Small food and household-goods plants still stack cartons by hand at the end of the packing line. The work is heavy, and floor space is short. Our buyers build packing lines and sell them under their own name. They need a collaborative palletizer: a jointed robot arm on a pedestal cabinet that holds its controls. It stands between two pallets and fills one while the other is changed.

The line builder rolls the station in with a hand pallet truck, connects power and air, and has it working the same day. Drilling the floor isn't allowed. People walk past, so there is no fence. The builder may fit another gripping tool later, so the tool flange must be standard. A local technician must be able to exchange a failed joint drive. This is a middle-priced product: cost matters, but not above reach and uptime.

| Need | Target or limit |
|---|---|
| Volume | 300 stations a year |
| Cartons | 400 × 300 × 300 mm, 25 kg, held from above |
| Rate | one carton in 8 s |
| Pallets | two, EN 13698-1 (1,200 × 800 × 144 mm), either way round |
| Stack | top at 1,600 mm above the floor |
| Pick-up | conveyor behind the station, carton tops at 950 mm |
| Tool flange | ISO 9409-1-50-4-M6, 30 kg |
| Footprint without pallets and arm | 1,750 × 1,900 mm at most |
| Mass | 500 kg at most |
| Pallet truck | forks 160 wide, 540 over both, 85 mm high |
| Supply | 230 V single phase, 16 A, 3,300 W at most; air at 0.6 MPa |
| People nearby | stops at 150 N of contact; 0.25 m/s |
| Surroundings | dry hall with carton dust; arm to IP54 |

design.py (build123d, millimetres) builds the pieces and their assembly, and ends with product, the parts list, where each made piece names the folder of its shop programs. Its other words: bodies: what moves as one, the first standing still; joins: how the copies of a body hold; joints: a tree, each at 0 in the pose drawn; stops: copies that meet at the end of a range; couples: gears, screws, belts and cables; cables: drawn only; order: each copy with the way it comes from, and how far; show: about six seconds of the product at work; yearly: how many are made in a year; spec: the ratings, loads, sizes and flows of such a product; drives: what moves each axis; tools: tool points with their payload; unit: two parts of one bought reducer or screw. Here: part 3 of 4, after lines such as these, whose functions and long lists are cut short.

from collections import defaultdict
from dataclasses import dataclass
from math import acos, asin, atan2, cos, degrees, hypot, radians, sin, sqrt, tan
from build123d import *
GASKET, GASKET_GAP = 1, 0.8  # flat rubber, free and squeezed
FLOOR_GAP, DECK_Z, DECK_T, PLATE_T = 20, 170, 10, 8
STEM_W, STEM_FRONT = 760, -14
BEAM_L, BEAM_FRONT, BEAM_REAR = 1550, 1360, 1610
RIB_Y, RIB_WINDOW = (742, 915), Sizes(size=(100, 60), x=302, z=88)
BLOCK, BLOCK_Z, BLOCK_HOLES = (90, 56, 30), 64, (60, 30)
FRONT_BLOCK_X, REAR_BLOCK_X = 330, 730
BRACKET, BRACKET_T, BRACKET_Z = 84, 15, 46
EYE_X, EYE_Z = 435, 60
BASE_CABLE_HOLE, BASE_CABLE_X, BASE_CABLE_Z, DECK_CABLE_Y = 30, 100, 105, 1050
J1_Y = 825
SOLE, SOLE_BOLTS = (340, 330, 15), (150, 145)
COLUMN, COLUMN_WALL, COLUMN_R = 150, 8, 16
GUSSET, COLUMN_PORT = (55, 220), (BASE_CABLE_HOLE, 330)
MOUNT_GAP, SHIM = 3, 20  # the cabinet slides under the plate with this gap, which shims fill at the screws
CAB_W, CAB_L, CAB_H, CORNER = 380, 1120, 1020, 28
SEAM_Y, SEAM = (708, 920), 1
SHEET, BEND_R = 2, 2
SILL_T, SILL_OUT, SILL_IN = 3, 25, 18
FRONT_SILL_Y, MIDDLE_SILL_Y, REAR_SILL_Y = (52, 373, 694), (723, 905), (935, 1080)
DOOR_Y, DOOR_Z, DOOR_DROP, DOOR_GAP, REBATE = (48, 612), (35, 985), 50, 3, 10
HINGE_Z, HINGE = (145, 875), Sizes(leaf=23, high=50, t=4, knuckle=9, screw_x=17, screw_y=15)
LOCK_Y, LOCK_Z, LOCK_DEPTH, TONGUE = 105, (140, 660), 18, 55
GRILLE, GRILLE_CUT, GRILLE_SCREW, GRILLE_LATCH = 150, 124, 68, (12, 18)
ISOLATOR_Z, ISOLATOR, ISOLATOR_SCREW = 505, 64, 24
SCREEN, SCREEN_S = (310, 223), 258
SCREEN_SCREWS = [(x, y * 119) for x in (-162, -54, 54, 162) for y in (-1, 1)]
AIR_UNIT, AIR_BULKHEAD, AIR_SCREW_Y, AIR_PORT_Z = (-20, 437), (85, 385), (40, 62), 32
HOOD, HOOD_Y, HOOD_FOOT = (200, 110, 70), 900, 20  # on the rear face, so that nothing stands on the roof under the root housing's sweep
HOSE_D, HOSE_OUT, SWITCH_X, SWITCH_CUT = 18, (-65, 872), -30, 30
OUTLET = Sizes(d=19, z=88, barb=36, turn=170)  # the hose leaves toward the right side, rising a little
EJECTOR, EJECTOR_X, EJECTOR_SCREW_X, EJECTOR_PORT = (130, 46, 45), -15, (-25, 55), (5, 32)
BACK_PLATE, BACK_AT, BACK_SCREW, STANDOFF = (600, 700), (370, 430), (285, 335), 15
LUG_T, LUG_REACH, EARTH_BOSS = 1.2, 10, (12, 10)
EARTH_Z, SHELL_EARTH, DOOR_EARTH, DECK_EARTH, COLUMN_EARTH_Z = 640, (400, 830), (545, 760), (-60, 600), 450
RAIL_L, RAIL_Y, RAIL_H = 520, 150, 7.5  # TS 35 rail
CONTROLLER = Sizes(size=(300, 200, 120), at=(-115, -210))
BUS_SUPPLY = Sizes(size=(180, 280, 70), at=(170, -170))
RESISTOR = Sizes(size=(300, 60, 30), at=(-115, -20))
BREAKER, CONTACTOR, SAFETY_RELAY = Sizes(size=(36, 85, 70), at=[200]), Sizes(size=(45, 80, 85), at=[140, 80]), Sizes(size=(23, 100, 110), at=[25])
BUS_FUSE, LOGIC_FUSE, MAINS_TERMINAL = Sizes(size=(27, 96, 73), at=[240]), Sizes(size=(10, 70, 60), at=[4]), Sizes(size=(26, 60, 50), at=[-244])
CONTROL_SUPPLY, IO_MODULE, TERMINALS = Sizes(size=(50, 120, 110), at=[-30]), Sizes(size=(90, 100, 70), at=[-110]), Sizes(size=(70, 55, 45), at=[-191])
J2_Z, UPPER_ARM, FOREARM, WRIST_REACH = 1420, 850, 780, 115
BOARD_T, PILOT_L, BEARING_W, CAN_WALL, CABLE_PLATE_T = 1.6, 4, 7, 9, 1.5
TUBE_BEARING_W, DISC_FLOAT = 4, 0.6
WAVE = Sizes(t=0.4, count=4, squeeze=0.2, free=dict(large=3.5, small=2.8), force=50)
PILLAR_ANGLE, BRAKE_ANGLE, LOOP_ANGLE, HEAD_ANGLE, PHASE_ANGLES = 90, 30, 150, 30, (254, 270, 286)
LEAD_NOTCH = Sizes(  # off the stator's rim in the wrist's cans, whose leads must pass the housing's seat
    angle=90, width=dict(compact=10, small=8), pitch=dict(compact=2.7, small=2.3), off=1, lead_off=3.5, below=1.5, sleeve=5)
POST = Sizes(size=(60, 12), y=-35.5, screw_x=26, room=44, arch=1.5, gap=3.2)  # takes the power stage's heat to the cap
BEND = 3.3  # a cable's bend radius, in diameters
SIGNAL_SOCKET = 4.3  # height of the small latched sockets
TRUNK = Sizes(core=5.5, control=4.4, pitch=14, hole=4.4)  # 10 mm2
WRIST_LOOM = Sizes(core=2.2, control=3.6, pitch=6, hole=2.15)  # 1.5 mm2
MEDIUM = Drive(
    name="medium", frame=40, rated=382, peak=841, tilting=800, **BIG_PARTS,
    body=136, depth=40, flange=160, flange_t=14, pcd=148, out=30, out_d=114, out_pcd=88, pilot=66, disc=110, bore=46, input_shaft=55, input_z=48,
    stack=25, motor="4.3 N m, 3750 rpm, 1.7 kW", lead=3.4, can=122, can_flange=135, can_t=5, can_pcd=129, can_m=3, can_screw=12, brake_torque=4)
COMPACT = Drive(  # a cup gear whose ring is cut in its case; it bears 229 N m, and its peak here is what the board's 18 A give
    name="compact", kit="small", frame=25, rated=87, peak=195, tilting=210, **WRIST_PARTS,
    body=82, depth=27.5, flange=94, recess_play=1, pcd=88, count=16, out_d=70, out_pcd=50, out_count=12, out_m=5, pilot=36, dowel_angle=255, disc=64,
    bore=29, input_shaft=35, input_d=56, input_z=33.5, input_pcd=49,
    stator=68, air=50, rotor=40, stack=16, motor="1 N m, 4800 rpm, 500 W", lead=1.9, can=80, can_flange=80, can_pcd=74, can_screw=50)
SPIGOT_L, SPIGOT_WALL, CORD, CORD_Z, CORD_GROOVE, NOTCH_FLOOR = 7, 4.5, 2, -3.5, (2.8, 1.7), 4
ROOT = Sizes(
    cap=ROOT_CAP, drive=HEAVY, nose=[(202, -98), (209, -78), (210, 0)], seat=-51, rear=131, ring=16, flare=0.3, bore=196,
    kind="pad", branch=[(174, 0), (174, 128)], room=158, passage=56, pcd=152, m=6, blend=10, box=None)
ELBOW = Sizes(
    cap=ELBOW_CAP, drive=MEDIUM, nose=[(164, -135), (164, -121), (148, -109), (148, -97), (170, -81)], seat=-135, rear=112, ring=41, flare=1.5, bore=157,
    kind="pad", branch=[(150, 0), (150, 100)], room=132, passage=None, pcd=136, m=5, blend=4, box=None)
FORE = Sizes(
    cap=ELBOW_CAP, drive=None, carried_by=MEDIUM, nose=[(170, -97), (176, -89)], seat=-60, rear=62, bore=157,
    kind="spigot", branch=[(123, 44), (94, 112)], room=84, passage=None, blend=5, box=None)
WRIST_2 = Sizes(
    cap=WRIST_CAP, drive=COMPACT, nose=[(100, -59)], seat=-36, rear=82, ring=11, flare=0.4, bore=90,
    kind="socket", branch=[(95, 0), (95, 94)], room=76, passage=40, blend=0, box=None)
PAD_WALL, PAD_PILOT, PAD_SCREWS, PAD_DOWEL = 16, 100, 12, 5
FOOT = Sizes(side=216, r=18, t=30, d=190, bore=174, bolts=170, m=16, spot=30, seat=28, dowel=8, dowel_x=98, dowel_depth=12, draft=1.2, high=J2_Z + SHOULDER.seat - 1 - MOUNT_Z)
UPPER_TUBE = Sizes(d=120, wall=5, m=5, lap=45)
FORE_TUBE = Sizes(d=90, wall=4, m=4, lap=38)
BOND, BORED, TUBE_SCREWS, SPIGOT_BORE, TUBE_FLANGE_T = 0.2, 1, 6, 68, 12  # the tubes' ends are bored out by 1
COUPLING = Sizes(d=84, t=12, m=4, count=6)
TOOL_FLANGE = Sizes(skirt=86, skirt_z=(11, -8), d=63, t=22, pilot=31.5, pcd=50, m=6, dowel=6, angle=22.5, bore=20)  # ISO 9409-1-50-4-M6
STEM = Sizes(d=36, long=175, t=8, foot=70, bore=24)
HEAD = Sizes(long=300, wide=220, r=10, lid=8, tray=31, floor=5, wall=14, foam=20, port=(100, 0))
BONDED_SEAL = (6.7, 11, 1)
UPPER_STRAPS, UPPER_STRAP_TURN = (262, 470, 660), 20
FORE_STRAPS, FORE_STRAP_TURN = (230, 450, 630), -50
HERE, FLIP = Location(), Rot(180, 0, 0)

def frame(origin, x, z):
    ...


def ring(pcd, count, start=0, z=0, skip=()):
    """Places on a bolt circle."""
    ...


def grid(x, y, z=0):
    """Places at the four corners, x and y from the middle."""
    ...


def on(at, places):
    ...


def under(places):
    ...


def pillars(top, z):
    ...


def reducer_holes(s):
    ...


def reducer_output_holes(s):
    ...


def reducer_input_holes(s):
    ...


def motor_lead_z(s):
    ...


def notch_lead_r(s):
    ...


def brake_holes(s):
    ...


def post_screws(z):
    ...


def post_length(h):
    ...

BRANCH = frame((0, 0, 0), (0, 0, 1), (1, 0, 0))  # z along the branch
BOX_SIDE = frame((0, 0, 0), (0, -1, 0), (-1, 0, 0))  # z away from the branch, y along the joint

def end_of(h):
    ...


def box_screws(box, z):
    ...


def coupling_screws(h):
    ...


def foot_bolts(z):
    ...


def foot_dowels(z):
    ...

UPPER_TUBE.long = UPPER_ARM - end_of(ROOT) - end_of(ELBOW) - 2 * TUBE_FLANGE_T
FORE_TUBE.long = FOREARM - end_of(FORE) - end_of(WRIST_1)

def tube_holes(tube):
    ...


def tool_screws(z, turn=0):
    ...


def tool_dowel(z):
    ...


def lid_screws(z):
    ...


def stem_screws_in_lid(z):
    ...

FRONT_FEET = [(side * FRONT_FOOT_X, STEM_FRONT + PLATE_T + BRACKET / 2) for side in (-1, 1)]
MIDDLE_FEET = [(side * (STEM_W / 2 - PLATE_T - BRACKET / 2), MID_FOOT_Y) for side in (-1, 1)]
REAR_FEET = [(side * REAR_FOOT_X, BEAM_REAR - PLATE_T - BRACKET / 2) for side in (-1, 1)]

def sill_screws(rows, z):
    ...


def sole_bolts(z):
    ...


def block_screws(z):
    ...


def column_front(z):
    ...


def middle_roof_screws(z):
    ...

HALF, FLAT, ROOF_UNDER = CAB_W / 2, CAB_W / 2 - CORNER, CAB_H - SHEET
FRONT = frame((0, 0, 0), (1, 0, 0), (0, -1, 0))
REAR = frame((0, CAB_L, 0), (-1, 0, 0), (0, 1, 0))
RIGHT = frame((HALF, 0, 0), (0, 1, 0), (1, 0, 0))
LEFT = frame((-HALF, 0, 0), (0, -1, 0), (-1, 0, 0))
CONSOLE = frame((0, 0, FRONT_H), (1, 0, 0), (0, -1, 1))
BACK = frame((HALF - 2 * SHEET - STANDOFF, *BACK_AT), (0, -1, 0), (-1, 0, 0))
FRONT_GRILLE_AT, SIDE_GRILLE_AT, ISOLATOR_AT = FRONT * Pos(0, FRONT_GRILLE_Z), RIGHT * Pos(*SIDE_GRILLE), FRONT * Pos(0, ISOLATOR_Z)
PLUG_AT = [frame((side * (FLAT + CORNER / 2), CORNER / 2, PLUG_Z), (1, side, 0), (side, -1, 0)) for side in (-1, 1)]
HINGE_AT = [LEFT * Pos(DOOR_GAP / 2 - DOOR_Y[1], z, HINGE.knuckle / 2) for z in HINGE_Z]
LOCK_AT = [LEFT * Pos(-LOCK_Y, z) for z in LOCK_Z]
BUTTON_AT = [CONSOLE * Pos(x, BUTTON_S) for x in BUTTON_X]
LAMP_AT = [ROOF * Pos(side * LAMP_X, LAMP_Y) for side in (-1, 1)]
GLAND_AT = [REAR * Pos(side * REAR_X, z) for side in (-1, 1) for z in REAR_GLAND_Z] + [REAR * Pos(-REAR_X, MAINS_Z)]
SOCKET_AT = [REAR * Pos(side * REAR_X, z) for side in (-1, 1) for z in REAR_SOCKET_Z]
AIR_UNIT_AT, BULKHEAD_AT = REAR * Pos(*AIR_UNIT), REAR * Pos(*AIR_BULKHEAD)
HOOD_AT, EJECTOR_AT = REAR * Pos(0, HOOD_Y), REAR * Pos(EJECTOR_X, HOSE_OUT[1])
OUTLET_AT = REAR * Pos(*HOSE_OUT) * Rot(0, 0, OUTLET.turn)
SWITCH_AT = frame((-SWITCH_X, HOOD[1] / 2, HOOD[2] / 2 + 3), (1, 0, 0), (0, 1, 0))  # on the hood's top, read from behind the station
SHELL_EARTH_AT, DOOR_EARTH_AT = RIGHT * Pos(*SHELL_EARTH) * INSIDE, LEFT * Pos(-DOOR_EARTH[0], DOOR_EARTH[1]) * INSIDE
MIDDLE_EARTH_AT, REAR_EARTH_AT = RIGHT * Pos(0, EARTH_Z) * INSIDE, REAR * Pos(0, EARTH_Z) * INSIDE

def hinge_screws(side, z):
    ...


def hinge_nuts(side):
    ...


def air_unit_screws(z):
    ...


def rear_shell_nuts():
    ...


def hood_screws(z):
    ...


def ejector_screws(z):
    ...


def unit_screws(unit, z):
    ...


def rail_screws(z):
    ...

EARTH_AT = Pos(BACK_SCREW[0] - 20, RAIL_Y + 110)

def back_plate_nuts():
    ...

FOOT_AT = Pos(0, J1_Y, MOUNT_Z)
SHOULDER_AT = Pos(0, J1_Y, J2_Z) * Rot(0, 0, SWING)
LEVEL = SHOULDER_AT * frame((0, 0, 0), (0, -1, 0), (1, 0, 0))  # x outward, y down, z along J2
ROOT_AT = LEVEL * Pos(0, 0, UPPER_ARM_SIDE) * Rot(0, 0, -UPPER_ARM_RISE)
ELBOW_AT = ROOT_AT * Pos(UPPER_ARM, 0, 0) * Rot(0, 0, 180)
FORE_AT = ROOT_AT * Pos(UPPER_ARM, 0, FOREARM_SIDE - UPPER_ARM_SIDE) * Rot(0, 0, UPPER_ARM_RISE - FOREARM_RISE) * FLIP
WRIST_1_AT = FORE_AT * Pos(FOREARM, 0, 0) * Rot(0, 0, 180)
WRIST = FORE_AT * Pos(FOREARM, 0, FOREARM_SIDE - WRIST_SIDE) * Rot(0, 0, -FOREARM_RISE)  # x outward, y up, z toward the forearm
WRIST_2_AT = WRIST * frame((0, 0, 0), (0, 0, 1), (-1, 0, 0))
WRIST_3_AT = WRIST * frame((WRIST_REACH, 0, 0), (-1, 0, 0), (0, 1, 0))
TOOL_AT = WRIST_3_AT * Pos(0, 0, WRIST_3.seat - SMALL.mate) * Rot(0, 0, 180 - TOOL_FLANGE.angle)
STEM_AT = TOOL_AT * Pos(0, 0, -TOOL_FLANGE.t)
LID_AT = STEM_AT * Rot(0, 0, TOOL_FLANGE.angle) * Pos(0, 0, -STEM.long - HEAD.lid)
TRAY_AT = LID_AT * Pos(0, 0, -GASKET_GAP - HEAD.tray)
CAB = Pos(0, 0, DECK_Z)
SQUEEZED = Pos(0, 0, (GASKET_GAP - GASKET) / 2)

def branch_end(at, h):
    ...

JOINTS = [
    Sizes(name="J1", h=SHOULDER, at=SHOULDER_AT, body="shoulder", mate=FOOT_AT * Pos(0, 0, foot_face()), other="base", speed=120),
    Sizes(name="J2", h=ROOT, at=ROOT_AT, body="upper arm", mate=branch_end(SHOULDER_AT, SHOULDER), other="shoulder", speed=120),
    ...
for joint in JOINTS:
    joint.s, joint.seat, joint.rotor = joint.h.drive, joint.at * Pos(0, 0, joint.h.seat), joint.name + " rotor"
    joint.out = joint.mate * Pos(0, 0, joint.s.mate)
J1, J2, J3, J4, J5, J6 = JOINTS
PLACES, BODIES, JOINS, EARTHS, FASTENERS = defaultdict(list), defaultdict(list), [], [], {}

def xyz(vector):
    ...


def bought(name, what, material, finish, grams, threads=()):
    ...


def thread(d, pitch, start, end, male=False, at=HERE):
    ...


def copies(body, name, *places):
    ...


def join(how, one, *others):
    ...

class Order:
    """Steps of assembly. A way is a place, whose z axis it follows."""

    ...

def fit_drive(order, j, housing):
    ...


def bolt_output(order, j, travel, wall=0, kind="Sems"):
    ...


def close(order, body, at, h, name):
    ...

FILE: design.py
def fit_board(order, j):
    """The board's own harness is drawn through the wire tube as it goes in. A small board is plugged first, held above the housing on its leads' slack."""
    s, seat, top = j.s, j.seat, ", " + j.s.top.name
    at, reach, board = seat * Pos(0, 0, s.board_z), j.h.rear - j.h.seat - s.board_z + 15, Order(j.name + " board")
    if s.in_wrist:
        order.fit(j.body, "Drive board" + top, at, seat, reach)
    else:
        post, foot = Order(j.name + " heat post"), at * Pos(0, POST.y, BOARD_T)
        bar = post.fit(j.body, "Heat post, " + s.name, foot)
        pads = (("Gap pad, thin", foot * Pos(0, 0, POST.arch) * FLIP), ("Gap pad", foot * Pos(0, 0, post_length(j.h))))
        join("glue", bar, *(post.fit(j.body, name, face, face, 10) for name, face in pads))
        board.fit(j.body, "Drive board" + top, at)
        board.add(post, seat, 20)
        board.screws(j.body, "Button", 3, 8, on(foot, under(post_screws(-BOARD_T))))
        order.add(board, seat, reach)
    order.fit(j.body, "Pillar", on(seat, pillars(s.top, s.board_z + BOARD_T)), seat, reach)
    order.fit(j.body, "Cable plate" + top, seat * Pos(0, 0, s.plate_z), seat, reach)
    order.screws(j.body, "Button", 3, 6, on(seat, pillars(s.top, s.plate_z + CABLE_PLATE_T)), reach)


def build_base(order):
    low, wall = Pos(0, 0, FLOOR_GAP), lambda y: Pos(0, y, FLOOR_GAP) * FRONT
    deck = order.fit("base", "Deck", Pos(0, 0, DECK_Z - DECK_T))
    side = lambda x: low * frame((x, 0, 0), (0, 1, 0), (1, 0, 0))
    front, rear = wall(STEM_FRONT), low * frame((0, BEAM_REAR, 0), (-1, 0, 0), (0, 1, 0))
    ribs = order.fit("base", "Stem rib", [wall(y) for y in RIB_Y], FLIP, 20)
    sides = order.fit("base", "Stem side", [side(STEM_W / 2), side(PLATE_T - STEM_W / 2)], FLIP, 160)
    ends = [order.fit("base", "Stem front", front, FLIP, 160), order.fit("base", "Beam front", wall(BEAM_FRONT), FLIP, 160)]
    tips = order.fit("base", "Beam end", [side(BEAM_L / 2), side(PLATE_T - BEAM_L / 2)], FLIP, 160)
    ends.append(order.fit("base", "Beam rear", rear, FLIP, 160))
    feet = FRONT_FEET + MIDDLE_FEET + REAR_FEET
    brackets = order.fit("base", "Foot bracket", [Pos(*foot, BRACKET_Z) for foot in feet], FLIP, 60)
    join("weld", deck, *ribs, *sides, *ends, *tips)  # MIG fillets, from below
    for piece in sides:
        join("weld", piece, *ribs, *ends[:2])
    for piece in tips:
        join("weld", piece, *ends[1:])
    for bracket, piece in zip(brackets, (ends[0], ends[0], sides[1], sides[0], ends[2], ends[2])):
        join("weld", bracket, piece)
    for foot in feet:
        order.put(copies("base", "Levelling foot", Pos(*foot)) + copies("base", "Foot pad", Pos(*foot)), FLIP, 120)
    order.fit("base", "Foot nut", [Pos(*foot, BRACKET_Z + BRACKET_T) for foot in FRONT_FEET], HERE, 130)
    for x, y in MIDDLE_FEET + REAR_FEET:
        order.fit("base", "Foot nut", Pos(x, y, BRACKET_Z + BRACKET_T), path=[[0, 0, 50], [-x / 3, 0, 0], [0, 0, -130]])
    for at, x in ((front, FRONT_BLOCK_X), (rear, REAR_BLOCK_X)):
        for block in (at * Pos(-x, BLOCK_Z - FLOOR_GAP), at * Pos(x, BLOCK_Z - FLOOR_GAP)):
            order.fit("base", "Anchor block", block, block, 20)
            order.screws("base", "Cap", 6, 30, on(block, block_screws(BLOCK[2] - 7)), 45)
    eyes = [wall(BEAM_FRONT) * Pos(side * EYE_X, EYE_Z - FLOOR_GAP) for side in (-1, 1)]
    for piece, at in ((deck, Pos(BASE_CABLE_X, DECK_CABLE_Y, DECK_Z)), (ends[1], wall(BEAM_FRONT) * Pos(BASE_CABLE_X, BASE_CABLE_Z - FLOOR_GAP))):
        join("press", piece, order.fit("base", "Base grommet", at, at, 20))
    order.earth("base", deck, CAB * Pos(*DECK_EARTH))
    order.fit("base", "Photo-eye", eyes, FRONT, 70)
    order.fit("base", "Nut M12x1", on(HERE, [at * Pos(0, 0, -PLATE_T - 4) for at in eyes]), FRONT * FLIP, 55)


def build_pedestal(order):
    pedestal, at = Order("pedestal"), CAB * Pos(0, J1_Y)
    sole = pedestal.fit("base", "Sole", at)
    column = pedestal.fit("base", "Column", at * Pos(0, 0, SOLE[2]), HERE, 20)
    join("weld", column, sole)
    for place in ring(COLUMN, 4, z=SOLE[2]):
        join("weld", pedestal.fit("base", "Gusset", at * place * Pos(0, PLATE_T / 2) * Rot(90, 0, 0), place * Rot(0, 90, 0), 110), column, sole)
    plate = pedestal.fit("base", "Mounting plate", at * Pos(0, 0, CAB_H + MOUNT_GAP), HERE, 20)
    join("weld", column, plate)
    port = at * column_front(SOLE[2] + COLUMN_PORT[1])
    join("press", column, pedestal.fit("base", "Base grommet", port, port, 20))
    pedestal.earth("base", column, at * column_front(COLUMN_EARTH_Z))
    order.add(pedestal, HERE, 30)
    order.screws("base", "Cap", 10, 25, on(at, sole_bolts(SOLE[2])))
    join("press", plate, *order.dowels("base", FOOT.dowel, 20, on(FOOT_AT, foot_dowels(-10)), HERE))
    for turn in (0, 180):
        bay = CAB * Pos(0, sum(SEAM_Y) / 2) * Rot(0, 0, turn)
        side = Order(f"middle panel {turn}")
        side.earth("base", side.fit("base", "Middle panel", bay), bay * MIDDLE_EARTH_AT)
        order.add(side, bay * RIGHT, 150)
        order.fit("base", "Shim", on(bay, middle_roof_screws(CAB_H)[2:]), bay * RIGHT, 40)
        order.screws("base", "Button", 5, 12, on(bay, under(middle_roof_screws(ROOF_UNDER)[2:])))
    order.screws("base", "Button", 6, 12, on(CAB, sill_screws(MIDDLE_SILL_Y, SHEET)))


def build_back_plate():
    gear, at = Order("back plate"), CAB * BACK
    gear.clinch("base", gear.fit("base", "Back plate", at), on(at, back_plate_nuts()))
    rail_at = at * Pos(0, RAIL_Y)
    gear.fit("base", "Rail", rail_at, at, 20)
    gear.screws("base", "Button", 4, 6, on(rail_at, rail_screws(1)))
    for name, unit in (("Controller", CONTROLLER), ("Bus supply", BUS_SUPPLY), ("Braking resistor", RESISTOR)):
        gear.fit("base", name, at * Pos(*unit.at), at, 130)
        gear.screws("base", "Button", 4, 8, on(at * Pos(*unit.at), unit_screws(unit, 2)))
    gear.fit("base", "Earth lug", at * EARTH_AT, at, 20)
    gear.screws("base", "Button", 4, 8, [at * EARTH_AT * Pos(0, 0, LUG_T)])
    return gear


def build_front(order):
    front, back = Order("front cabinet"), CAB * BACK
    sill = front.fit("base", "Front sill", CAB)
    shell = front.fit("base", "Front shell", CAB, HERE, 20)
    wall = front.fit("base", "Door frame", CAB, LEFT, 40)
    front.clinch("base", wall, on(CAB, hinge_nuts(-1)))
    rebate = front.fit("base", "Door rebate", CAB, RIGHT, 60)
    standoffs = front.fit("base", "Standoff", on(back, grid(*BACK_SCREW, -SHEET - STANDOFF)), back, 30)
    front.earth("base", shell, CAB * SHELL_EARTH_AT)
    console = front.fit("base", "Console", CAB, HERE, 300)
    join("weld", shell, sill, wall, console, *standoffs)  # TIG seams, ground flush
    join("weld", wall, sill, console, rebate)
    desk = CAB * CONSOLE
    front.fit("base", "Touch screen", desk * Pos(0, SCREEN_S), desk * FLIP, 60)
    front.screws("base", "Button", 3, 8, [desk * Pos(x, SCREEN_S + y) for x, y in SCREEN_SCREWS])
    for name, places in (("USB socket", BUTTON_AT[:1]), ("Stop button", BUTTON_AT[1:2]), ("Start button", BUTTON_AT[2:3]), ("Push button", BUTTON_AT[3:])):
        front.panel_parts("base", name, on(CAB, places), "Nut M22x1", 4)
    for at in on(CAB, LAMP_AT):
        front.put(copies("base", "Lamp base", at) + copies("base", "Lamp dome", at), at, 40)
        front.fit("base", "Nut M22x1", at * Pos(0, 0, -SHEET - 4), FLIP, 30)
    for name, at in (("Filter fan", CAB * FRONT_GRILLE_AT), ("Outlet filter", CAB * SIDE_GRILLE_AT)):
        front.fit("base", name, at, at, 70)
        front.screws("base", "Button", 4, 10, on(at, under(grid(GRILLE_SCREW, GRILLE_SCREW, -SHEET))))
    at = CAB * ISOLATOR_AT
    front.fit("base", "Isolator", at * Pos(0, 0, -SHEET), at * FLIP, 30)
    front.put(copies("base", "Isolator plate", at) + copies("base", "Isolator knob", at), at, 30)
    front.screws("base", "Button", 4, 20, on(at, grid(ISOLATOR_SCREW, ISOLATOR_SCREW, 8)))
    for at in on(CAB, PLUG_AT):
        join("press", shell, front.fit("base", "Hole plug", at, at, 15))
    front.add(build_back_plate(), REAR, 700)
    front.screws("base", "Button", 6, 12, on(back, grid(*BACK_SCREW)))
    order.add(front, FRONT, 760)
    order.screws("base", "Button", 6, 12, on(CAB, sill_screws(FRONT_SILL_Y, SILL_T)))
    join("snap", order.fit("base", "Mains terminal", back * Pos(*MAINS_TERMINAL.at, RAIL_Y), path=[[-150, 0, 0], [0, -80, 0], [-280, 0, 0]]), "Rail-1")
    for name, unit in (("Breaker", BREAKER), ("Bus fuse", BUS_FUSE), ("Logic fuse", LOGIC_FUSE), ("Contactor", CONTACTOR), ("Safety relay", SAFETY_RELAY), ("Control supply", CONTROL_SUPPLY), ("IO module", IO_MODULE), ("Terminal row", TERMINALS)):
        for x in unit.at:
            join("snap", order.fit("base", name, back * Pos(x, RAIL_Y), back, 420), "Rail-1")


def build_door(order):
    door = Order("door")
    leaf = door.fit("door", "Door", CAB)
    join("weld", leaf, door.fit("door", "Door rib", CAB * LEFT * Pos(-sum(DOOR_Y) / 2, sum(DOOR_Z) / 2 - 20, -SHEET), RIGHT, 30))  # spot welds
    door.clinch("door", leaf, on(CAB, hinge_nuts(1)))
    door.earth("door", leaf, CAB * DOOR_EARTH_AT)
    for body, at in zip(("lower lock", "upper lock"), on(CAB, LOCK_AT)):
        door.put(copies("door", "Lock barrel", at) + copies(body, "Lock spindle", at), at, 35)
        door.fit("door", "Nut M22x1", at * Pos(0, 0, -SHEET - 4), at * FLIP, 30)
    for at in on(CAB, HINGE_AT):
        door.put(copies("door", "Hinge door leaf", at) + copies("base", "Hinge frame leaf", at), at, 20)
        door.screws("door", "Button", 4, 8, on(at, hinge_screws(1, HINGE.t - HINGE.knuckle / 2)))
    order.add(door, LEFT, 60)
    order.screws("base", "Button", 4, 8, [CAB * at * place for at in HINGE_AT for place in hinge_screws(-1, HINGE.t - HINGE.knuckle / 2)])
    for body, at in zip(("lower lock", "upper lock"), on(CAB, LOCK_AT)):
        order.fit(body, "Lock tongue", at, at * FLIP, 25)
        order.screws(body, "Button", 5, 8, [at * Pos(0, 0, -LOCK_DEPTH - 3) * FLIP])


def build_rear(order):
    rear = Order("rear cabinet")
    sill = rear.fit("base", "Rear sill", CAB)
    shell = rear.fit("base", "Rear shell", CAB, HERE, 20)
    roof = rear.fit("base", "Rear roof", CAB, HERE, 20)
    join("weld", shell, sill, roof)
    rear.clinch("base", shell, on(CAB, rear_shell_nuts()))
    rear.earth("base", shell, CAB * REAR_EARTH_AT)
    rear.panel_parts("base", "Cable gland", on(CAB, GLAND_AT), "Nut M20x1.5", 5)
    rear.panel_parts("base", "Air bulkhead", [CAB * BULKHEAD_AT], "Nut M20x1.5", 5)
    rear.panel_parts("base", "Round socket", on(CAB, SOCKET_AT), "Nut M16x1", 3)
    at = CAB * AIR_UNIT_AT
    rear.put(copies("base", "Air unit", at) + copies("base", "Air unit knob", at) + copies("base", "Air unit valve", at), at, 60)
    rear.screws("base", "Button", 4, 8, on(at, air_unit_screws(3)), 70)
    ejector = rear.fit("base", "Ejector", CAB * EJECTOR_AT, REAR, 20)
    rear.screws("base", "Cap", 4, EJECTOR[2] + 5, on(CAB * EJECTOR_AT, ejector_screws(EJECTOR[2])))
    hood, at = Order("hood"), CAB * HOOD_AT
    cover = hood.fit("base", "Hood", at)
    join("clamp", cover, hood.fit("base", "Vacuum switch", at * SWITCH_AT, HERE, 40))  # by its own panel clip, which is not drawn
    hood.fit("base", "Hose grommet", at * Pos(HOSE_OUT[0], HOSE_OUT[1] - HOOD_Y, HOOD[2]), REAR, 15)
    rear.add(hood, REAR, 70)
    rear.screws("base", "Button", 4, 6, on(at, hood_screws(SHEET)))
    join("press", ejector, rear.fit("base", "Hose elbow", CAB * OUTLET_AT, REAR, 45))
    order.add(rear, REAR, 720)
    order.screws("base", "Button", 6, 12, on(CAB, sill_screws(REAR_SILL_Y, SILL_T)))


def build_shoulder(order):
    shoulder = Order("shoulder")
    fit_drive(shoulder, J2, shoulder.fit("upper arm", "Root housing", ROOT_AT))
    housing = shoulder.fit("shoulder", "Shoulder housing", SHOULDER_AT, J2.seat * FLIP, 40)
    bolt_output(shoulder, J2, 240)
    fit_drive(shoulder, J1, housing)
    shoulder.fit("base", "Foot", FOOT_AT, FLIP, 70)
    bolt_output(shoulder, J1, 110)
    order.add(shoulder, HERE, 40)
    order.screws("base", "Cap", FOOT.m, 45, on(FOOT_AT, foot_bolts(FOOT.seat)), 48, FOOT_AT)


def fit_box_cover(order, j, name, length):
    box = j.h.box
    face = j.at * BOX_SIDE * Pos(0, 0, box.face)
    at = face * Pos(0, 0, GASKET_GAP)
    order.fit(j.body, name + " gasket", face * SQUEEZED, at, 20)
    order.fit(j.body, name, at, at, 20)
    order.screws(j.body, "Cap", box.m, length, on(at, box_screws(box, box.t - box.m - 0.5)))


def build_links(order):
    link, lower, upper = Order("upper arm tube"), branch_end(ROOT_AT, ROOT), branch_end(ELBOW_AT, ELBOW)
    pad_dowel = lambda steps, end, h: steps.dowels("upper arm", PAD_DOWEL, 16, on(end, ring(h.pcd, 1, z=-1.5 * PAD_DOWEL)), end)
    at = lower * Pos(0, 0, TUBE_FLANGE_T)
    tube = link.fit("upper arm", "Upper arm tube", at)
    join("glue", tube, link.fit("upper arm", "Root flange", lower, upper, 60), link.fit("upper arm", "Elbow flange", upper, lower, 60))
    link.screws("upper arm", "Flat", UPPER_TUBE.m, 12, on(at, tube_holes(UPPER_TUBE)[0].places))
    join("press", "Root housing-1", *pad_dowel(order, lower, ROOT))
    order.add(link, lower, 20)
    order.screws("upper arm", "Cap", ROOT.m, 14, on(lower, ring(ROOT.pcd, PAD_SCREWS, 15, TUBE_FLANGE_T - ROOT.m)), 30, lower)
    elbow = Order("elbow")
    housing = elbow.fit("upper arm", "Elbow housing", ELBOW_AT)
    join("press", housing, *pad_dowel(elbow, upper, ELBOW))
    fit_drive(elbow, J3, housing)
    elbow.fit("forearm", "Forearm housing", FORE_AT, FORE_AT, 50)
    bolt_output(elbow, J3, 160)
    order.add(elbow, lower, 20)
    order.screws("upper arm", "Cap", ELBOW.m, 16, on(upper, ring(ELBOW.pcd, PAD_SCREWS, 15, TUBE_FLANGE_T - ELBOW.m)), 30, upper)
    at = branch_end(FORE_AT, FORE)
    tube = order.fit("forearm", "Forearm tube", at, at, 60)
    wrist = Order("wrist")
    housing = wrist.fit("forearm", "Pitch housing", WRIST_1_AT)
    fit_drive(wrist, J4, housing)
    wrist.fit("wrist 1", "Coupling", J4.mate, J4.mate * FLIP, 20)
    bolt_output(wrist, J4, 40, COUPLING.t)
    turn = Order("wrist turn")
    fit_drive(turn, J5, turn.fit("wrist 1", "Turn housing", WRIST_2_AT))
    roll = turn.fit("wrist 2", "Roll housing", WRIST_3_AT, J5.mate * FLIP, 25)
    bolt_output(turn, J5, 130)
    fit_drive(turn, J6, roll)
    turn.fit("tool", "Tool flange", TOOL_AT, FLIP, 25)
    bolt_output(turn, J6, 45, kind="Cap")
    wrist.add(turn, J4.mate * FLIP, 45)
    wrist.screws("wrist 1", "Flat", COUPLING.m, 12, on(WRIST_2_AT, coupling_screws(WRIST_2)), 14)
    order.add(wrist, at, 60)
    join("glue", tube, "Forearm housing-1", housing)
    order.screws("forearm", "Flat", FORE_TUBE.m, 10, on(at, tube_holes(FORE_TUBE)[0].places))


def wire_and_close(order):
    """With the links joined and every cap off, each board goes in before the one that its harness is plugged to. Then the arm is shut."""
    for j in (J2, J1, J3, J4, J5, J6):
        fit_board(order, j)
    for j, cap in zip(JOINTS, ("Shoulder cap", "Root cap", "Elbow cap", "Pitch cap", "Wrist cap", "Wrist cap")):
        close(order, j.body, j.at, j.h, cap)
    close(order, "forearm", FORE_AT, FORE, "Elbow cap")
    fit_box_cover(order, J1, "Shoulder cover", 12)
    fit_box_cover(order, J6, "Roll cover", 8)


def build_tool(order):
    join("press", "Tool flange-1", *order.dowels("tool", TOOL_FLANGE.dowel, 14, on(STEM_AT, tool_dowel(-7)), FLIP))
    order.fit("tool", "Stem", STEM_AT, FLIP, 20)
    order.screws("tool", "Cap", TOOL_FLANGE.m, 16, on(STEM_AT, under(tool_screws(-STEM.t))))
    order.fit("tool", "Head lid", LID_AT, FLIP, 20)
    order.fit("tool", "Bonded seal", on(LID_AT, under(stem_screws_in_lid(0))), FLIP, 10)
    order.screws("tool", "Button", TOOL_FLANGE.m, 16, on(LID_AT, under(stem_screws_in_lid(-BONDED_SEAL[2]))))
    order.fit("tool", "Hose tail", LID_AT * Pos(*HEAD.port, HEAD.lid), HERE, 20)
    order.fit("tool", "Head gasket", TRAY_AT * Pos(0, 0, HEAD.tray) * SQUEEZED, FLIP, 20)
    tray = order.fit("tool", "Head tray", TRAY_AT, FLIP, 20)
    order.screws("tool", "Button", 5, 20, on(LID_AT, lid_screws(HEAD.lid)), round_about=LID_AT)
    join("glue", tray, order.fit("tool", "Foam pad", TRAY_AT * Pos(0, 0, -HEAD.foam), FLIP, 20))


UPPER_STRAP_AT = [ROOT_AT * BRANCH * Pos(0, 0, s) * Rot(0, 0, 90 - UPPER_STRAP_TURN) for s in UPPER_STRAPS]
FORE_STRAP_AT = [FORE_AT * BRANCH * Pos(0, 0, s) * Rot(0, 0, -90 - FORE_STRAP_TURN) for s in FORE_STRAPS]
ORDER = Order()
for build in (build_base, build_pedestal, build_front, build_door, build_rear, build_shoulder, build_links, wire_and_close, build_tool):
    build(ORDER)
join("tie", "Upper arm tube-1", *ORDER.fit("upper arm", "Upper arm strap", UPPER_STRAP_AT, in_place="wound"))
join("tie", "Forearm tube-1", *ORDER.fit("forearm", "Forearm strap", FORE_STRAP_AT, in_place="wound"))


# ================================================================ cables
PX, NX, PY, NY, PZ, NZ = (1, 0, 0), (-1, 0, 0), (0, 1, 0), (0, -1, 0), (0, 0, 1), (0, 0, -1)


def way(body, at, *spots):
    """Points of a cable on a body, each (place, heading) in the frame at."""
    return [[body, xyz((at * Pos(*place)).position), xyz(((at * Pos(*heading)).position - at.position).normalized())] for place, heading in spots]


def backward(points):
    return [[body, place, [-v + 0.0 for v in heading]] for body, place, heading in reversed(points)]


def cable(d, points, finish="black rubber"):
    return {"d": d, "finish": finish, "through": points}


def through_tube(j, loom, y, link):
    """A wire that lies y to the side in the frame link: through the wire tube, where the harness twists, and over the cable plate down to the board."""
    top, (front, rear), loop = j.s.top, j.s.tube_z, j.seat * Rot(0, 0, LOOP_ANGLE)
    across, r, start = Plane(loop.inverse() * link).y_dir, top.loop, rear + 0.5
    twist = degrees(atan2(-across.X, across.Y))
    reach, short = (dict(top.lands)[loom], 0) if y else (top.control_r, asin(SIGNAL_SOCKET / r))
    inside = [way(j.body if k > 1 else j.other, loop * Rot(0, 0, twist * (1 - k / 4)), ((0, y, front + 4 + (start - front - 4) * k / 4), PZ))[0] for k in range(5)]
    crown = [((x, y, start + r), PX) for x in sorted({r, reach - r})]
    return inside + way(j.body, loop, *crown, ((reach - r + r * cos(short), y, start + r * sin(short)), (sin(short), 0, -cos(short))))


def beside_motor(j, y):
    """From the board's terminals, along the motor can, into the housing's branch."""
    s, top, level = j.s, j.s.top, -j.h.seat
    (x, apart), r = top.feed, top.loop
    if s.in_wrist:
        end, plug = (apart + y, s.board_z - top.socket) if y else (-apart, s.board_z - SIGNAL_SOCKET)
        if level > s.brake_z:
            over = [((x + 5 * r, 0, level + 4), PX)] * (y == 0)  # the control cable crosses a core
            return way(j.body, j.seat, ((x, end, plug), NZ), ((x, end, level + r), NZ), ((x + r, end, level), PX), *over)
        if s is COMPACT:  # side by side past the can; in the branch one core crosses under the control cable
            side, low = sqrt(((s.can + j.h.bore) / 4) ** 2 - end ** 2), level - r * (y < 0)
            return way(j.body, j.seat, ((x, end, plug), NZ), ((side, end, s.brake_z), NZ), ((side, end, low + r), NZ), ((side + r, end, low), PX))
        side = (s.can + j.h.bore) / 4 + (-2 if y else 2)  # the cores pass inside the control cable
        return way(j.body, j.seat, ((x, end, plug), NZ), ((side, y, s.brake_z - 1), NZ), ((side, y, level + r), NZ), ((side + r, y, level), PX))
    end, lug, side = apart * y / (TRUNK.pitch / 2), s.board_z + BOARD_T + top.socket, top.board / 2 + r
    if s is MEDIUM:
        return way(j.body, j.seat, ((x + 5, end, lug), PX), ((end_of(j.h) + 30, y, level), PX))
    return way(j.body, j.seat, ((x + 5, end, lug), PX), ((side - r, end, lug), PX), ((side, end, lug - r), NZ), ((side, y, level + r), NZ), ((side + r, y, level), PX))


def round_the_axis(j, r, z, start, end):
    return [way(j.body, j.seat * Rot(0, 0, start + (end - start) * k / 4), ((r, 0, z), PY if end > start else NY))[0] for k in range(5)]

def over_the_rim(j, place, low):
    """Up past a large board's edge, and down into a socket on its top."""
    (socket, angle), side, z = place, j.s.top.board / 2 + 3, j.s.board_z + BOARD_T + SIGNAL_SOCKET + 1
    half = (side - socket) / 2
    return way(j.body, j.seat * Rot(0, 0, angle), ((side, 0, low), PZ), ((side, 0, z), PZ), ((side - half, 0, z + half), NX), ((socket, 0, z), NZ))


def large_leads(j):
    """Every socket and terminal is on the board's top."""
    s, top, r = j.s, j.s.top, BEND * j.s.lead
    low, lug, side = motor_lead_z(s), s.board_z + BOARD_T + top.socket, s.can / 2 + 0.5 + r
    phases = [way(j.body, j.seat * Rot(0, 0, angle), ((s.stator / 2 - 3, 0, low), PX), ((side - r, 0, low), PX), ((side, 0, low + r), PZ), ((side, 0, lug - r), PZ), ((side - r, 0, lug), NX),
                  ((top.motor_r + 4, 0, lug), NX)) for angle in PHASE_ANGLES]
    brake = way(j.body, j.seat * Rot(0, 0, top.brake[1]), ((s.brake / 2, 0, s.pillar_z - 7), PX)) + over_the_rim(j, top.brake, s.pillar_z + 5)
    ribbon = way(j.body, j.seat * Rot(0, 0, top.ribbon[1]), ((top.pillar_r + 4, 0, s.reader_z + BOARD_T), PX)) + over_the_rim(j, top.ribbon, s.board_z)
    return phases, brake, ribbon


def small_leads(j):
    """The sockets are under the board. Each lead runs a third or a half of a turn round the axis, and that slack lets the board be lifted out of the housing to plug it."""
    s, top, r, notch, side = j.s, j.s.top, BEND * j.s.lead, LEAD_NOTCH, notch_lead_r(j.s)
    low, plug, under_board, phases = motor_lead_z(s), s.board_z - top.socket, s.board_z - SIGNAL_SOCKET, []
    for k in (-1, 0, 1):
        x, y, run = k * top.motor_pitch, k * notch.pitch[s.name], plug - 9 - 2 * k
        phases.append(way(j.body, j.seat * Rot(0, 0, notch.angle), ((s.stator / 2 - 3, y, low), PX), ((side - r, y, low), PX), ((side, y, low + r), PZ), ((side, y, run - 7), PZ))
                      + round_the_axis(j, top.motor_r, run, notch.angle + 13 + 4 * k, PHASE_ANGLES[0] + 2 + 6 * k) + way(j.body, j.seat, ((x, -top.motor_r, plug), PZ)))
    (socket, angle), coil = top.brake, s.brake_z + 6.5
    brake = (way(j.body, j.seat * Rot(0, 0, angle - 115), ((s.brake / 2, 0, coil), PX)) + round_the_axis(j, socket + 4, coil, angle - 101, angle - 12)
             + way(j.body, j.seat * Rot(0, 0, angle), ((socket + 4, 0, coil + 8), PZ), ((socket, 0, under_board), PZ)))
    (socket, angle), reader, mouth = top.ribbon, s.reader_z + BOARD_T, s.board_z - SIGNAL_SOCKET / 2  # this socket lies over the reader plate, and opens outward
    ribbon = (way(j.body, j.seat * Rot(0, 0, angle + 125), ((socket + 3, 0, reader), PX)) + round_the_axis(j, socket + 10, reader + 0.5, angle + 115, angle + 15)
              + way(j.body, j.seat * Rot(0, 0, angle), ((socket + 6, 0, mouth), NX), ((socket + 2.5, 0, mouth), NX)))
    return phases, brake, ribbon


def joint_leads(j):
    phases, brake, ribbon = small_leads(j) if j.s.in_wrist else large_leads(j)
    return [*(cable(j.s.lead, phase, "orange plastic") for phase in phases), cable(1.6, brake, "red plastic"), cable(0.5, ribbon, "white plastic")]


def terminal(unit, x=0, y=0, k=0):
    """Leaves the front of a unit on the back plate."""
    at = (unit.at[k] + x, RAIL_Y + y) if isinstance(unit.at, list) else (unit.at[0] + x, unit.at[1] + y)
    return way("base", CAB * BACK, ((*at, unit.size[2]), PZ), ((*at, max(unit.size[2] + 5, 122)), PZ))


def behind(at, depth, x=0, y=0):
    """Leaves the back of a panel fitting."""
    return way("base", CAB * at, ((x, y, -depth), NZ))


def wire(d, start, end, *between, finish="grey plastic"):
    """Joins two terminals by way of points in the cabinet, or by one loop."""
    if not between:
        (a, heading), b = map(Vector, start[-1][1:]), Vector(end[-1][1])
        between = [(xyz((a + b) / 2 + heading * min((b - a).length / 2, 70) - CAB.position), xyz((b - a).normalized()))]
    return cable(d, start + way("base", CAB, *between) + backward(end), finish)


def arm_harness():
    wires = lambda loom: ((loom.core, loom.pitch / 2, "red plastic"), (loom.control, 0, "grey plastic"), (loom.core, -loom.pitch / 2, "black plastic"))
    port_z, turned_round, cables = SOLE[2] + COLUMN_PORT[1], Rot(0, 0, 180), []
    for d, y, finish in wires(TRUNK):
        column = way("base", CAB, ((y, 660, port_z - 20), (0, 1, 0.4)), ((y, J1_Y - COLUMN / 2 - 10, port_z), PY), ((y, J1_Y - 40, port_z), PY), ((y, J1_Y, port_z + 40), PZ), ((y, J1_Y, CAB_H), PZ))
        runs = (terminal(CONTROLLER, -110 - y, 60) + column + through_tube(J1, TRUNK, y, Rot(0, 0, -90)),
                beside_motor(J1, y) + through_tube(J2, TRUNK, y, J1.seat),
                beside_motor(J2, y) + way("upper arm", ROOT_AT, ((UPPER_ARM / 2, 0, y), PX)) + backward(beside_motor(J3, y)))
        cables += [cable(d, run, finish) for run in runs]
    for d, y, finish in wires(WRIST_LOOM):
        forearm = way("forearm", FORE_AT, ((0, -y, -30), PZ), ((30, -y, 0), PX), ((FOREARM - 120, -y, 0), PX))
        runs = (backward(through_tube(J3, WRIST_LOOM, y, FORE_AT * turned_round)) + forearm + backward(beside_motor(J4, y)),
                backward(through_tube(J4, WRIST_LOOM, y, J5.seat)) + backward(beside_motor(J5, y)),
                backward(through_tube(J5, WRIST_LOOM, y, J6.seat)) + backward(beside_motor(J6, y)))
        cables += [cable(d, run, finish) for run in runs]
    return cables


def hose():
    """The vacuum hose, with a loop of slack at shoulder, elbow and wrist."""
    strapped = lambda body, places, tube: [spot for at in places for spot in way(body, at, (((tube.d + HOSE_D) / 2 + 0.5, 0, 0), PZ))]
    return cable(HOSE_D, way("base", CAB * OUTLET_AT, ((OUTLET.barb, 0, OUTLET.z), PX), ((OUTLET.barb + 30, 0, OUTLET.z), PX))
                 + way("base", CAB, ((265, 1075, 920), (0, -0.95, 0.3)))
                 + way("shoulder", LEVEL, ((-295, 183, -15), (-0.85, -0.4, 0.35)), ((-385, 70, 55), (-0.1, -0.85, 0.5)), ((-305, -55, 150), (0.9, -0.35, 0.3)), ((-129, -120, 195), (0.95, -0.3, 0.15)))
                 + way("upper arm", LEVEL, ((40, -178, 220), (0.93, -0.37, 0.05))) + strapped("upper arm", UPPER_STRAP_AT, UPPER_TUBE)
                 + way("upper arm", LEVEL, ((560, -500, 358), (0.85, 0.3, 0.4)), ((764, -430, 370), (1, 0.15, -0.1)), ((900, -450, 270), (0.35, -0.35, -0.85)))
                 + way("forearm", LEVEL, ((880, -520, 90), (-0.4, -0.1, -0.9)), ((785, -490, -55), (-0.3, 0.75, -0.5))) + strapped("forearm", FORE_STRAP_AT, FORE_TUBE)
                 + way("wrist 1", WRIST, ((70, 125, 140), (0.6, 0.1, -0.8)), ((150, 135, 10), (0.7, -0.1, -0.7)), ((275, 10, -10), (0.15, -1, 0)))
                 + way("tool", LID_AT, ((HEAD.port[0], 0, HEAD.lid + 70), NZ), ((HEAD.port[0], 0, HEAD.lid + 32), NZ)))


def cabinet_wiring():
    lane = lambda x, z, *ys: [((x, y, z), PY if ys[0] <= ys[-1] else NY) for y in ys]
    mains, sensor_hole = GLAND_AT[-1], (BASE_CABLE_X, DECK_CABLE_Y)
    coil = way("base", CAB, ((330, 1290, 6), (-0.6, -0.8, 0)), ((230, 1270, 6), (-0.8, 0.6, 0)), ((250, 1400, 6), PX), ((320, 1330, 17), (-0.2, -1, 0.1)), ((190, 1240, 24), (-1, -0.2, 0.1)))
    wires = [
        cable(10, coil + way("base", CAB * mains, ((0, 0, 60), NZ), ((0, 0, -30), NZ)) + way("base", CAB, *lane(-150, 90, 930, 780), ((-50, 630, 420), (0.15, -0.15, 1))) + backward(terminal(MAINS_TERMINAL, y=-14))),
        wire(4.5, terminal(MAINS_TERMINAL, y=16), terminal(TERMINALS, -28, 18), finish="green plastic"),
        wire(8, terminal(MAINS_TERMINAL), behind(ISOLATOR_AT, 67, y=-15), ((-100, 520, 540), (-0.2, -1, -0.2)), ((-90, 260, 490), NY)),
        wire(8, behind(ISOLATOR_AT, 67, y=15), terminal(BREAKER, y=-12), ((-8, 115, 538), (-0.2, 0.9, 0.45))),
        wire(7, terminal(BREAKER, 8, 12), terminal(BUS_SUPPLY, -20, 100), finish="brown plastic"),
        wire(4, terminal(BREAKER, -8, 20), terminal(CONTROL_SUPPLY, y=18), finish="brown plastic"),
        wire(TRUNK.core, terminal(BUS_SUPPLY, 60, 100), terminal(BUS_FUSE, y=-14), finish="red plastic"),
        wire(TRUNK.core, terminal(BUS_FUSE, y=14), terminal(CONTACTOR, y=12), finish="red plastic"),
        wire(TRUNK.core, terminal(CONTACTOR, y=-12), terminal(CONTACTOR, y=-12, k=1), finish="red plastic"),
        wire(TRUNK.core, terminal(CONTACTOR, 12, 0, k=1), terminal(CONTROLLER, 110, -20), finish="red plastic"),
        wire(2.5, terminal(BUS_SUPPLY, -60, 110), terminal(LOGIC_FUSE, y=-16), finish="red plastic"),
        wire(2.5, terminal(LOGIC_FUSE), terminal(CONTROLLER, 80, 85), finish="red plastic"),
        wire(2.5, terminal(LOGIC_FUSE, y=16), terminal(SAFETY_RELAY, 7, 12), finish="red plastic"),
        wire(2.5, terminal(SAFETY_RELAY, 7, -8), terminal(CONTROLLER, 120, 85), finish="orange plastic"),
        wire(3, behind(BUTTON_AT[4], 38, y=-5), terminal(SAFETY_RELAY, -6, 19), ((-15, 250, 650), (0, 1, -0.4)), finish="orange plastic"),
        wire(6, terminal(TERMINALS, 5, 18), terminal(IO_MODULE, 10, 0)),
        wire(4, terminal(TERMINALS, -10, 18), terminal(SAFETY_RELAY, -7, -10), finish="yellow plastic"),
        wire(TRUNK.core, terminal(BUS_SUPPLY, -50, -60), terminal(CONTROLLER, 110, -50), finish="black plastic"),
        wire(5, terminal(CONTROLLER, 0, 80), terminal(RESISTOR)),
        wire(4, terminal(CONTROL_SUPPLY, y=-5), terminal(TERMINALS, 20, -5), finish="blue plastic"),
        wire(4, terminal(CONTROL_SUPPLY, y=-18), terminal(CONTROLLER, 100, 70), finish="blue plastic"),
        wire(4, terminal(IO_MODULE, y=-18), terminal(CONTROLLER, 50, 70)),
        wire(3, terminal(SAFETY_RELAY, y=-16), terminal(CONTROLLER, 130, 50), finish="yellow plastic"),
        wire(3, terminal(SAFETY_RELAY), terminal(CONTACTOR, -12, 12, k=1), finish="yellow plastic"),
        wire(3, terminal(SAFETY_RELAY, y=8), terminal(CONTACTOR, -14, 0), finish="yellow plastic"),
        wire(4, behind(BUTTON_AT[1], 45), terminal(SAFETY_RELAY, y=18), ((-50, 230, 660), (0, 1, -0.4)), finish="yellow plastic"),
        wire(5, behind(CONSOLE, 47, y=SCREEN_S), terminal(CONTROLLER, -40, 40), ((-70, 400, 560), (0, 0.35, -1))),
        wire(4, behind(BUTTON_AT[0], 25), terminal(CONTROLLER, -70, 20), ((-110, 350, 480), (0, 0.7, -0.7))),
        wire(3, behind(FRONT_GRILLE_AT, 50), terminal(TERMINALS, 20, -18), ((-90, 420, 330), (0, 0.7, 0.7)))]
    for k, at in enumerate(BUTTON_AT[2:]):
        wires.append(wire(3, behind(at, 38), terminal(IO_MODULE, 30 - 12 * k, 16), ((-20 - 8 * k, 330, 690), (-0.1, 1, -0.2))))
    for k, at in enumerate(LAMP_AT):
        wires.append(wire(3, behind(at, 20), terminal(IO_MODULE, -15 - 12 * k, 16), ((-40 + 20 * k, 480, 760), (0, 0.2, -1))))
    for k, at in enumerate(SOCKET_AT):
        wires.append(wire(4, behind(at, 16), terminal(TERMINALS, -30 + 8 * k, 8), *lane(-110 - 8 * k, 440, 930, 700)))
    for k, side in enumerate((-1, 1)):
        x, z = BASE_CABLE_X + 3 * side, BASE_CABLE_Z - DECK_Z
        eye = way("base", CAB, ((side * EYE_X, BEAM_FRONT + 55, EYE_Z - DECK_Z), PY), ((side * (EYE_X - 60), BEAM_FRONT + 115, z), (-side, 0, 0)), ((x + 60 * side, BEAM_FRONT + 115, z), (-side, 0, 0)),
                  ((x, BEAM_FRONT + 55, z), NY), ((x, DECK_CABLE_Y + 45, z), NY), ((x, DECK_CABLE_Y, z + 45), PZ), ((x, DECK_CABLE_Y, 110), PZ))
        wires.append(wire(4, eye, terminal(IO_MODULE, -35, 5 - 10 * k), *lane(-100 - 8 * k, 520, 930, 700)))
    port = lambda x: way("base", CAB * REAR, ((EJECTOR_PORT[0] + x, HOSE_OUT[1], 0), NZ), ((EJECTOR_PORT[0] + x, HOSE_OUT[1], -60), NZ))
    air_out = way("base", CAB * REAR, ((AIR_BULKHEAD[0], AIR_UNIT[1] - 9, AIR_PORT_Z), NY), ((AIR_BULKHEAD[0], AIR_BULKHEAD[1] + 9, AIR_PORT_Z), NY))
    switch = way("base", CAB * HOOD_AT, ((-SWITCH_X, HOOD[1] / 2 - 25, 45), NY), ((-SWITCH_X, -5, EJECTOR[2] + 15), NY), ((-SWITCH_X - 10, HOSE_OUT[1] - HOOD_Y, EJECTOR[2]), NZ))
    sensing = way("base", CAB * HOOD_AT, *(((-SWITCH_X, y, 26), NY) for y in (HOOD[1] / 2 - 25, HOSE_OUT[1] - HOOD_Y + EJECTOR[1] / 2)))
    earth = way("base", CAB * BACK * EARTH_AT, ((LUG_REACH, 0, 12), PZ), ((LUG_REACH, 0, 122), PZ))
    door_loop = [((-115, 545, 710), NZ), ((-110, 565, 545), NZ), ((-65, 570, 500), PX), ((-15, 562, 540), (0.5, 0, 0.85))]  # hangs slack: the open door takes its lug 100 further away
    earth_ways = [  # deck, column, both middle panels, front shell, door, rear shell
        [((-60, 600, 420), PZ)], [((-20, 660, 500), (0, -0.6, 0.8))], [((115, 760, EARTH_Z), NY), ((0, 670, EARTH_Z - 20), (-0.5, -0.8, -0.2))], [((-115, 760, EARTH_Z), NY), ((-40, 640, EARTH_Z - 30), (0.5, -0.8, -0.2))],
        [((0, 480, 720), (0, 0.5, -0.85))], door_loop, lane(-100, EARTH_Z + 20, 950, 700)]
    for k, ((body, at), between) in enumerate(zip(EARTHS, earth_ways)):
        lug = way(body, at, ((LUG_REACH, 0, 12), PZ), ((LUG_REACH, 0, 25), PZ))
        wires.append(wire(4, lug, terminal(TERMINALS, -31 + 7 * k, -8), *between, finish="green plastic"))
    return wires + [
        wire(4, port(7), terminal(IO_MODULE, -22, 0), *lane(-120, 760, 920, 700)),
        wire(8, behind(BULKHEAD_AT, 22), port(-6), ((45, 1040, 620), PZ), finish="blue plastic"),
        wire(4, earth, terminal(TERMINALS, 30, 18), finish="green plastic"),
        cable(8, air_out, "blue plastic"), cable(3, switch), cable(4, sensing, "blue plastic")]


# ================================================================ pieces
SILVER, BLACK, WHITE = "#b9bcc0 paint", "#18191b paint", "#eeeeec paint"
STEEL, SHEET_STEEL, ALLOY, CASTING = "mild steel S235", "steel DC01", "aluminium 6061-T6", "aluminium A356"


def made(name, material, finish, **more):
    return {name: {"folder": name.lower().replace(",", "").replace(" ", "_"), "material": material, "finish": finish, **more}}


def threads_in(groups):
    return [thread(holes.d, holes.pitch, 0, -holes.depth, at=at) for holes in groups if holes.pitch for at in holes.places]


def barrel_thread(d, pitch):
    return [thread(d, pitch, 0, -11, male=True)]


def drive_pieces(s, reducer_grams, motor_grams, brake_grams):
    size, kit, (bore, outside) = ", " + s.name, ", " + s.kit, s.bearing
    reducer = f"strain wave reducer with crossed roller bearing and seals, hollow high-torque unit {s.frame}, slim flange, {s.ratio} to 1, {s.rated} N m, tilting moment {s.tilting} N m, bore {s.bore}"
    motor, brake = f"frameless torque motor {s.stator} x {s.stack}, bore {s.rotor}, 48 V, {s.motor}", f"spring-applied brake {s.brake_torque} N m, 48 V, bore {s.hub}, {s.brake} x {s.brake_t}"
    bearing = f"thin section bearing {bore} x {outside} x {BEARING_W}, radial"
    return {
        **bought("Reducer case" + size, reducer, "alloy steel", "grey steel", reducer_grams[0], threads_in(reducer_holes(s))),
        **bought("Reducer output" + size, reducer, "bearing steel", "bright steel", reducer_grams[1], threads_in(reducer_output_holes(s))),
        **bought("Reducer input" + size, reducer, "alloy steel", "bright steel", reducer_grams[2], threads_in(reducer_input_holes(s))),
        **bought("Motor stator" + size, motor, "laminated silicon steel and copper", "copper", motor_grams[0]),
        **bought("Motor rotor" + size, motor, "steel ring with neodymium magnets", "nickel", motor_grams[1]),
        **bought("Bearing inner ring" + kit, bearing, "bearing steel", "ground steel", round(0.4 * bore)),
        **bought("Bearing outer ring" + kit, bearing, "bearing steel", "ground steel", round(0.45 * outside)),
        **bought("Brake body" + kit, brake, STEEL, "zinc steel", brake_grams[0], threads_in(brake_holes(s))),
        **bought("Brake disc" + kit, brake, "steel hub, aluminium disc with linings", "blackened steel", brake_grams[1]),
        **bought("Motor encoder ring" + kit, f"magnetic encoder ring {s.encoder}, bore {s.ring_seat}, incremental", STEEL, "blackened steel", round(0.5 * s.encoder)),
        **bought("Output encoder ring" + kit, f"magnetic encoder ring {s.encoder}, bore {s.tube - 1}, absolute 19 bit", STEEL, "blackened steel", round(0.7 * s.encoder)),
        **bought("Wire guard" + kit, f"rubber edge sleeve for a bore of {s.tube_bore}", "rubber NBR", "black rubber", 1),
        **bought("Lead sleeve" + size, f"silicone grommet sleeve for {'three wires' if s.in_wrist else 'a wire'} of {s.lead}", "silicone", "black rubber", 0.1),
        **made("Rotor shaft" + size, "steel C45", "blackened steel"), **made("Motor can" + size, ALLOY, "aluminium"),
        **made("Output disc" + size, "steel C45", "blackened steel"), **made("Wire tube" + kit, "stainless steel 304", "stainless steel"),
        **(made("Heat post" + size, ALLOY, "aluminium") if not s.in_wrist else {})}


def stack_pieces(s):
    top, size = s.top, ", " + s.top.name
    bearing = f"thin section ball bearing {s.tube} x {s.tube_race} x {TUBE_BEARING_W}, radial, shielded"
    washer = f"wave washer, {WAVE.count} waves, free height {WAVE.free[top.name]}, {WAVE.force} N at a height of {CAN_WALL - BEARING_W}, preloads a bearing of {s.bearing[1]}"
    spring = bought("Wave washer" + size, washer, "spring steel", "blackened steel", round((s.bearing[1] ** 2 - (s.hub + 8) ** 2) * WAVE.t / 162, 1))
    return {**bought("Encoder reader" + size, f"dual magnetic encoder reader plate with battery-free turn counter, 5 V, bore {top.hole}", "glass-epoxy board", "#1c3f8f plastic", round(0.3 * top.hole)),
            **bought("Tube bearing inner ring" + size, bearing, "bearing steel", "ground steel", round(0.1 * s.tube, 1)),
            **bought("Tube bearing outer ring" + size, bearing, "bearing steel", "ground steel", round(0.12 * s.tube_race, 1)),
            **{name: entry | {"flexible": True} for name, entry in spring.items()},
            **made("Drive board" + size, "FR4", "green"), **made("Cable plate" + size, "aluminium 5052-H32", "aluminium")}


def cap_pieces(name, cap):
    return {**made(name, ALLOY, SILVER), name + " seal": {"bought": f"ORING {cap.lip - 2 * CORD_GROOVE[1]:g}x{CORD}"}}
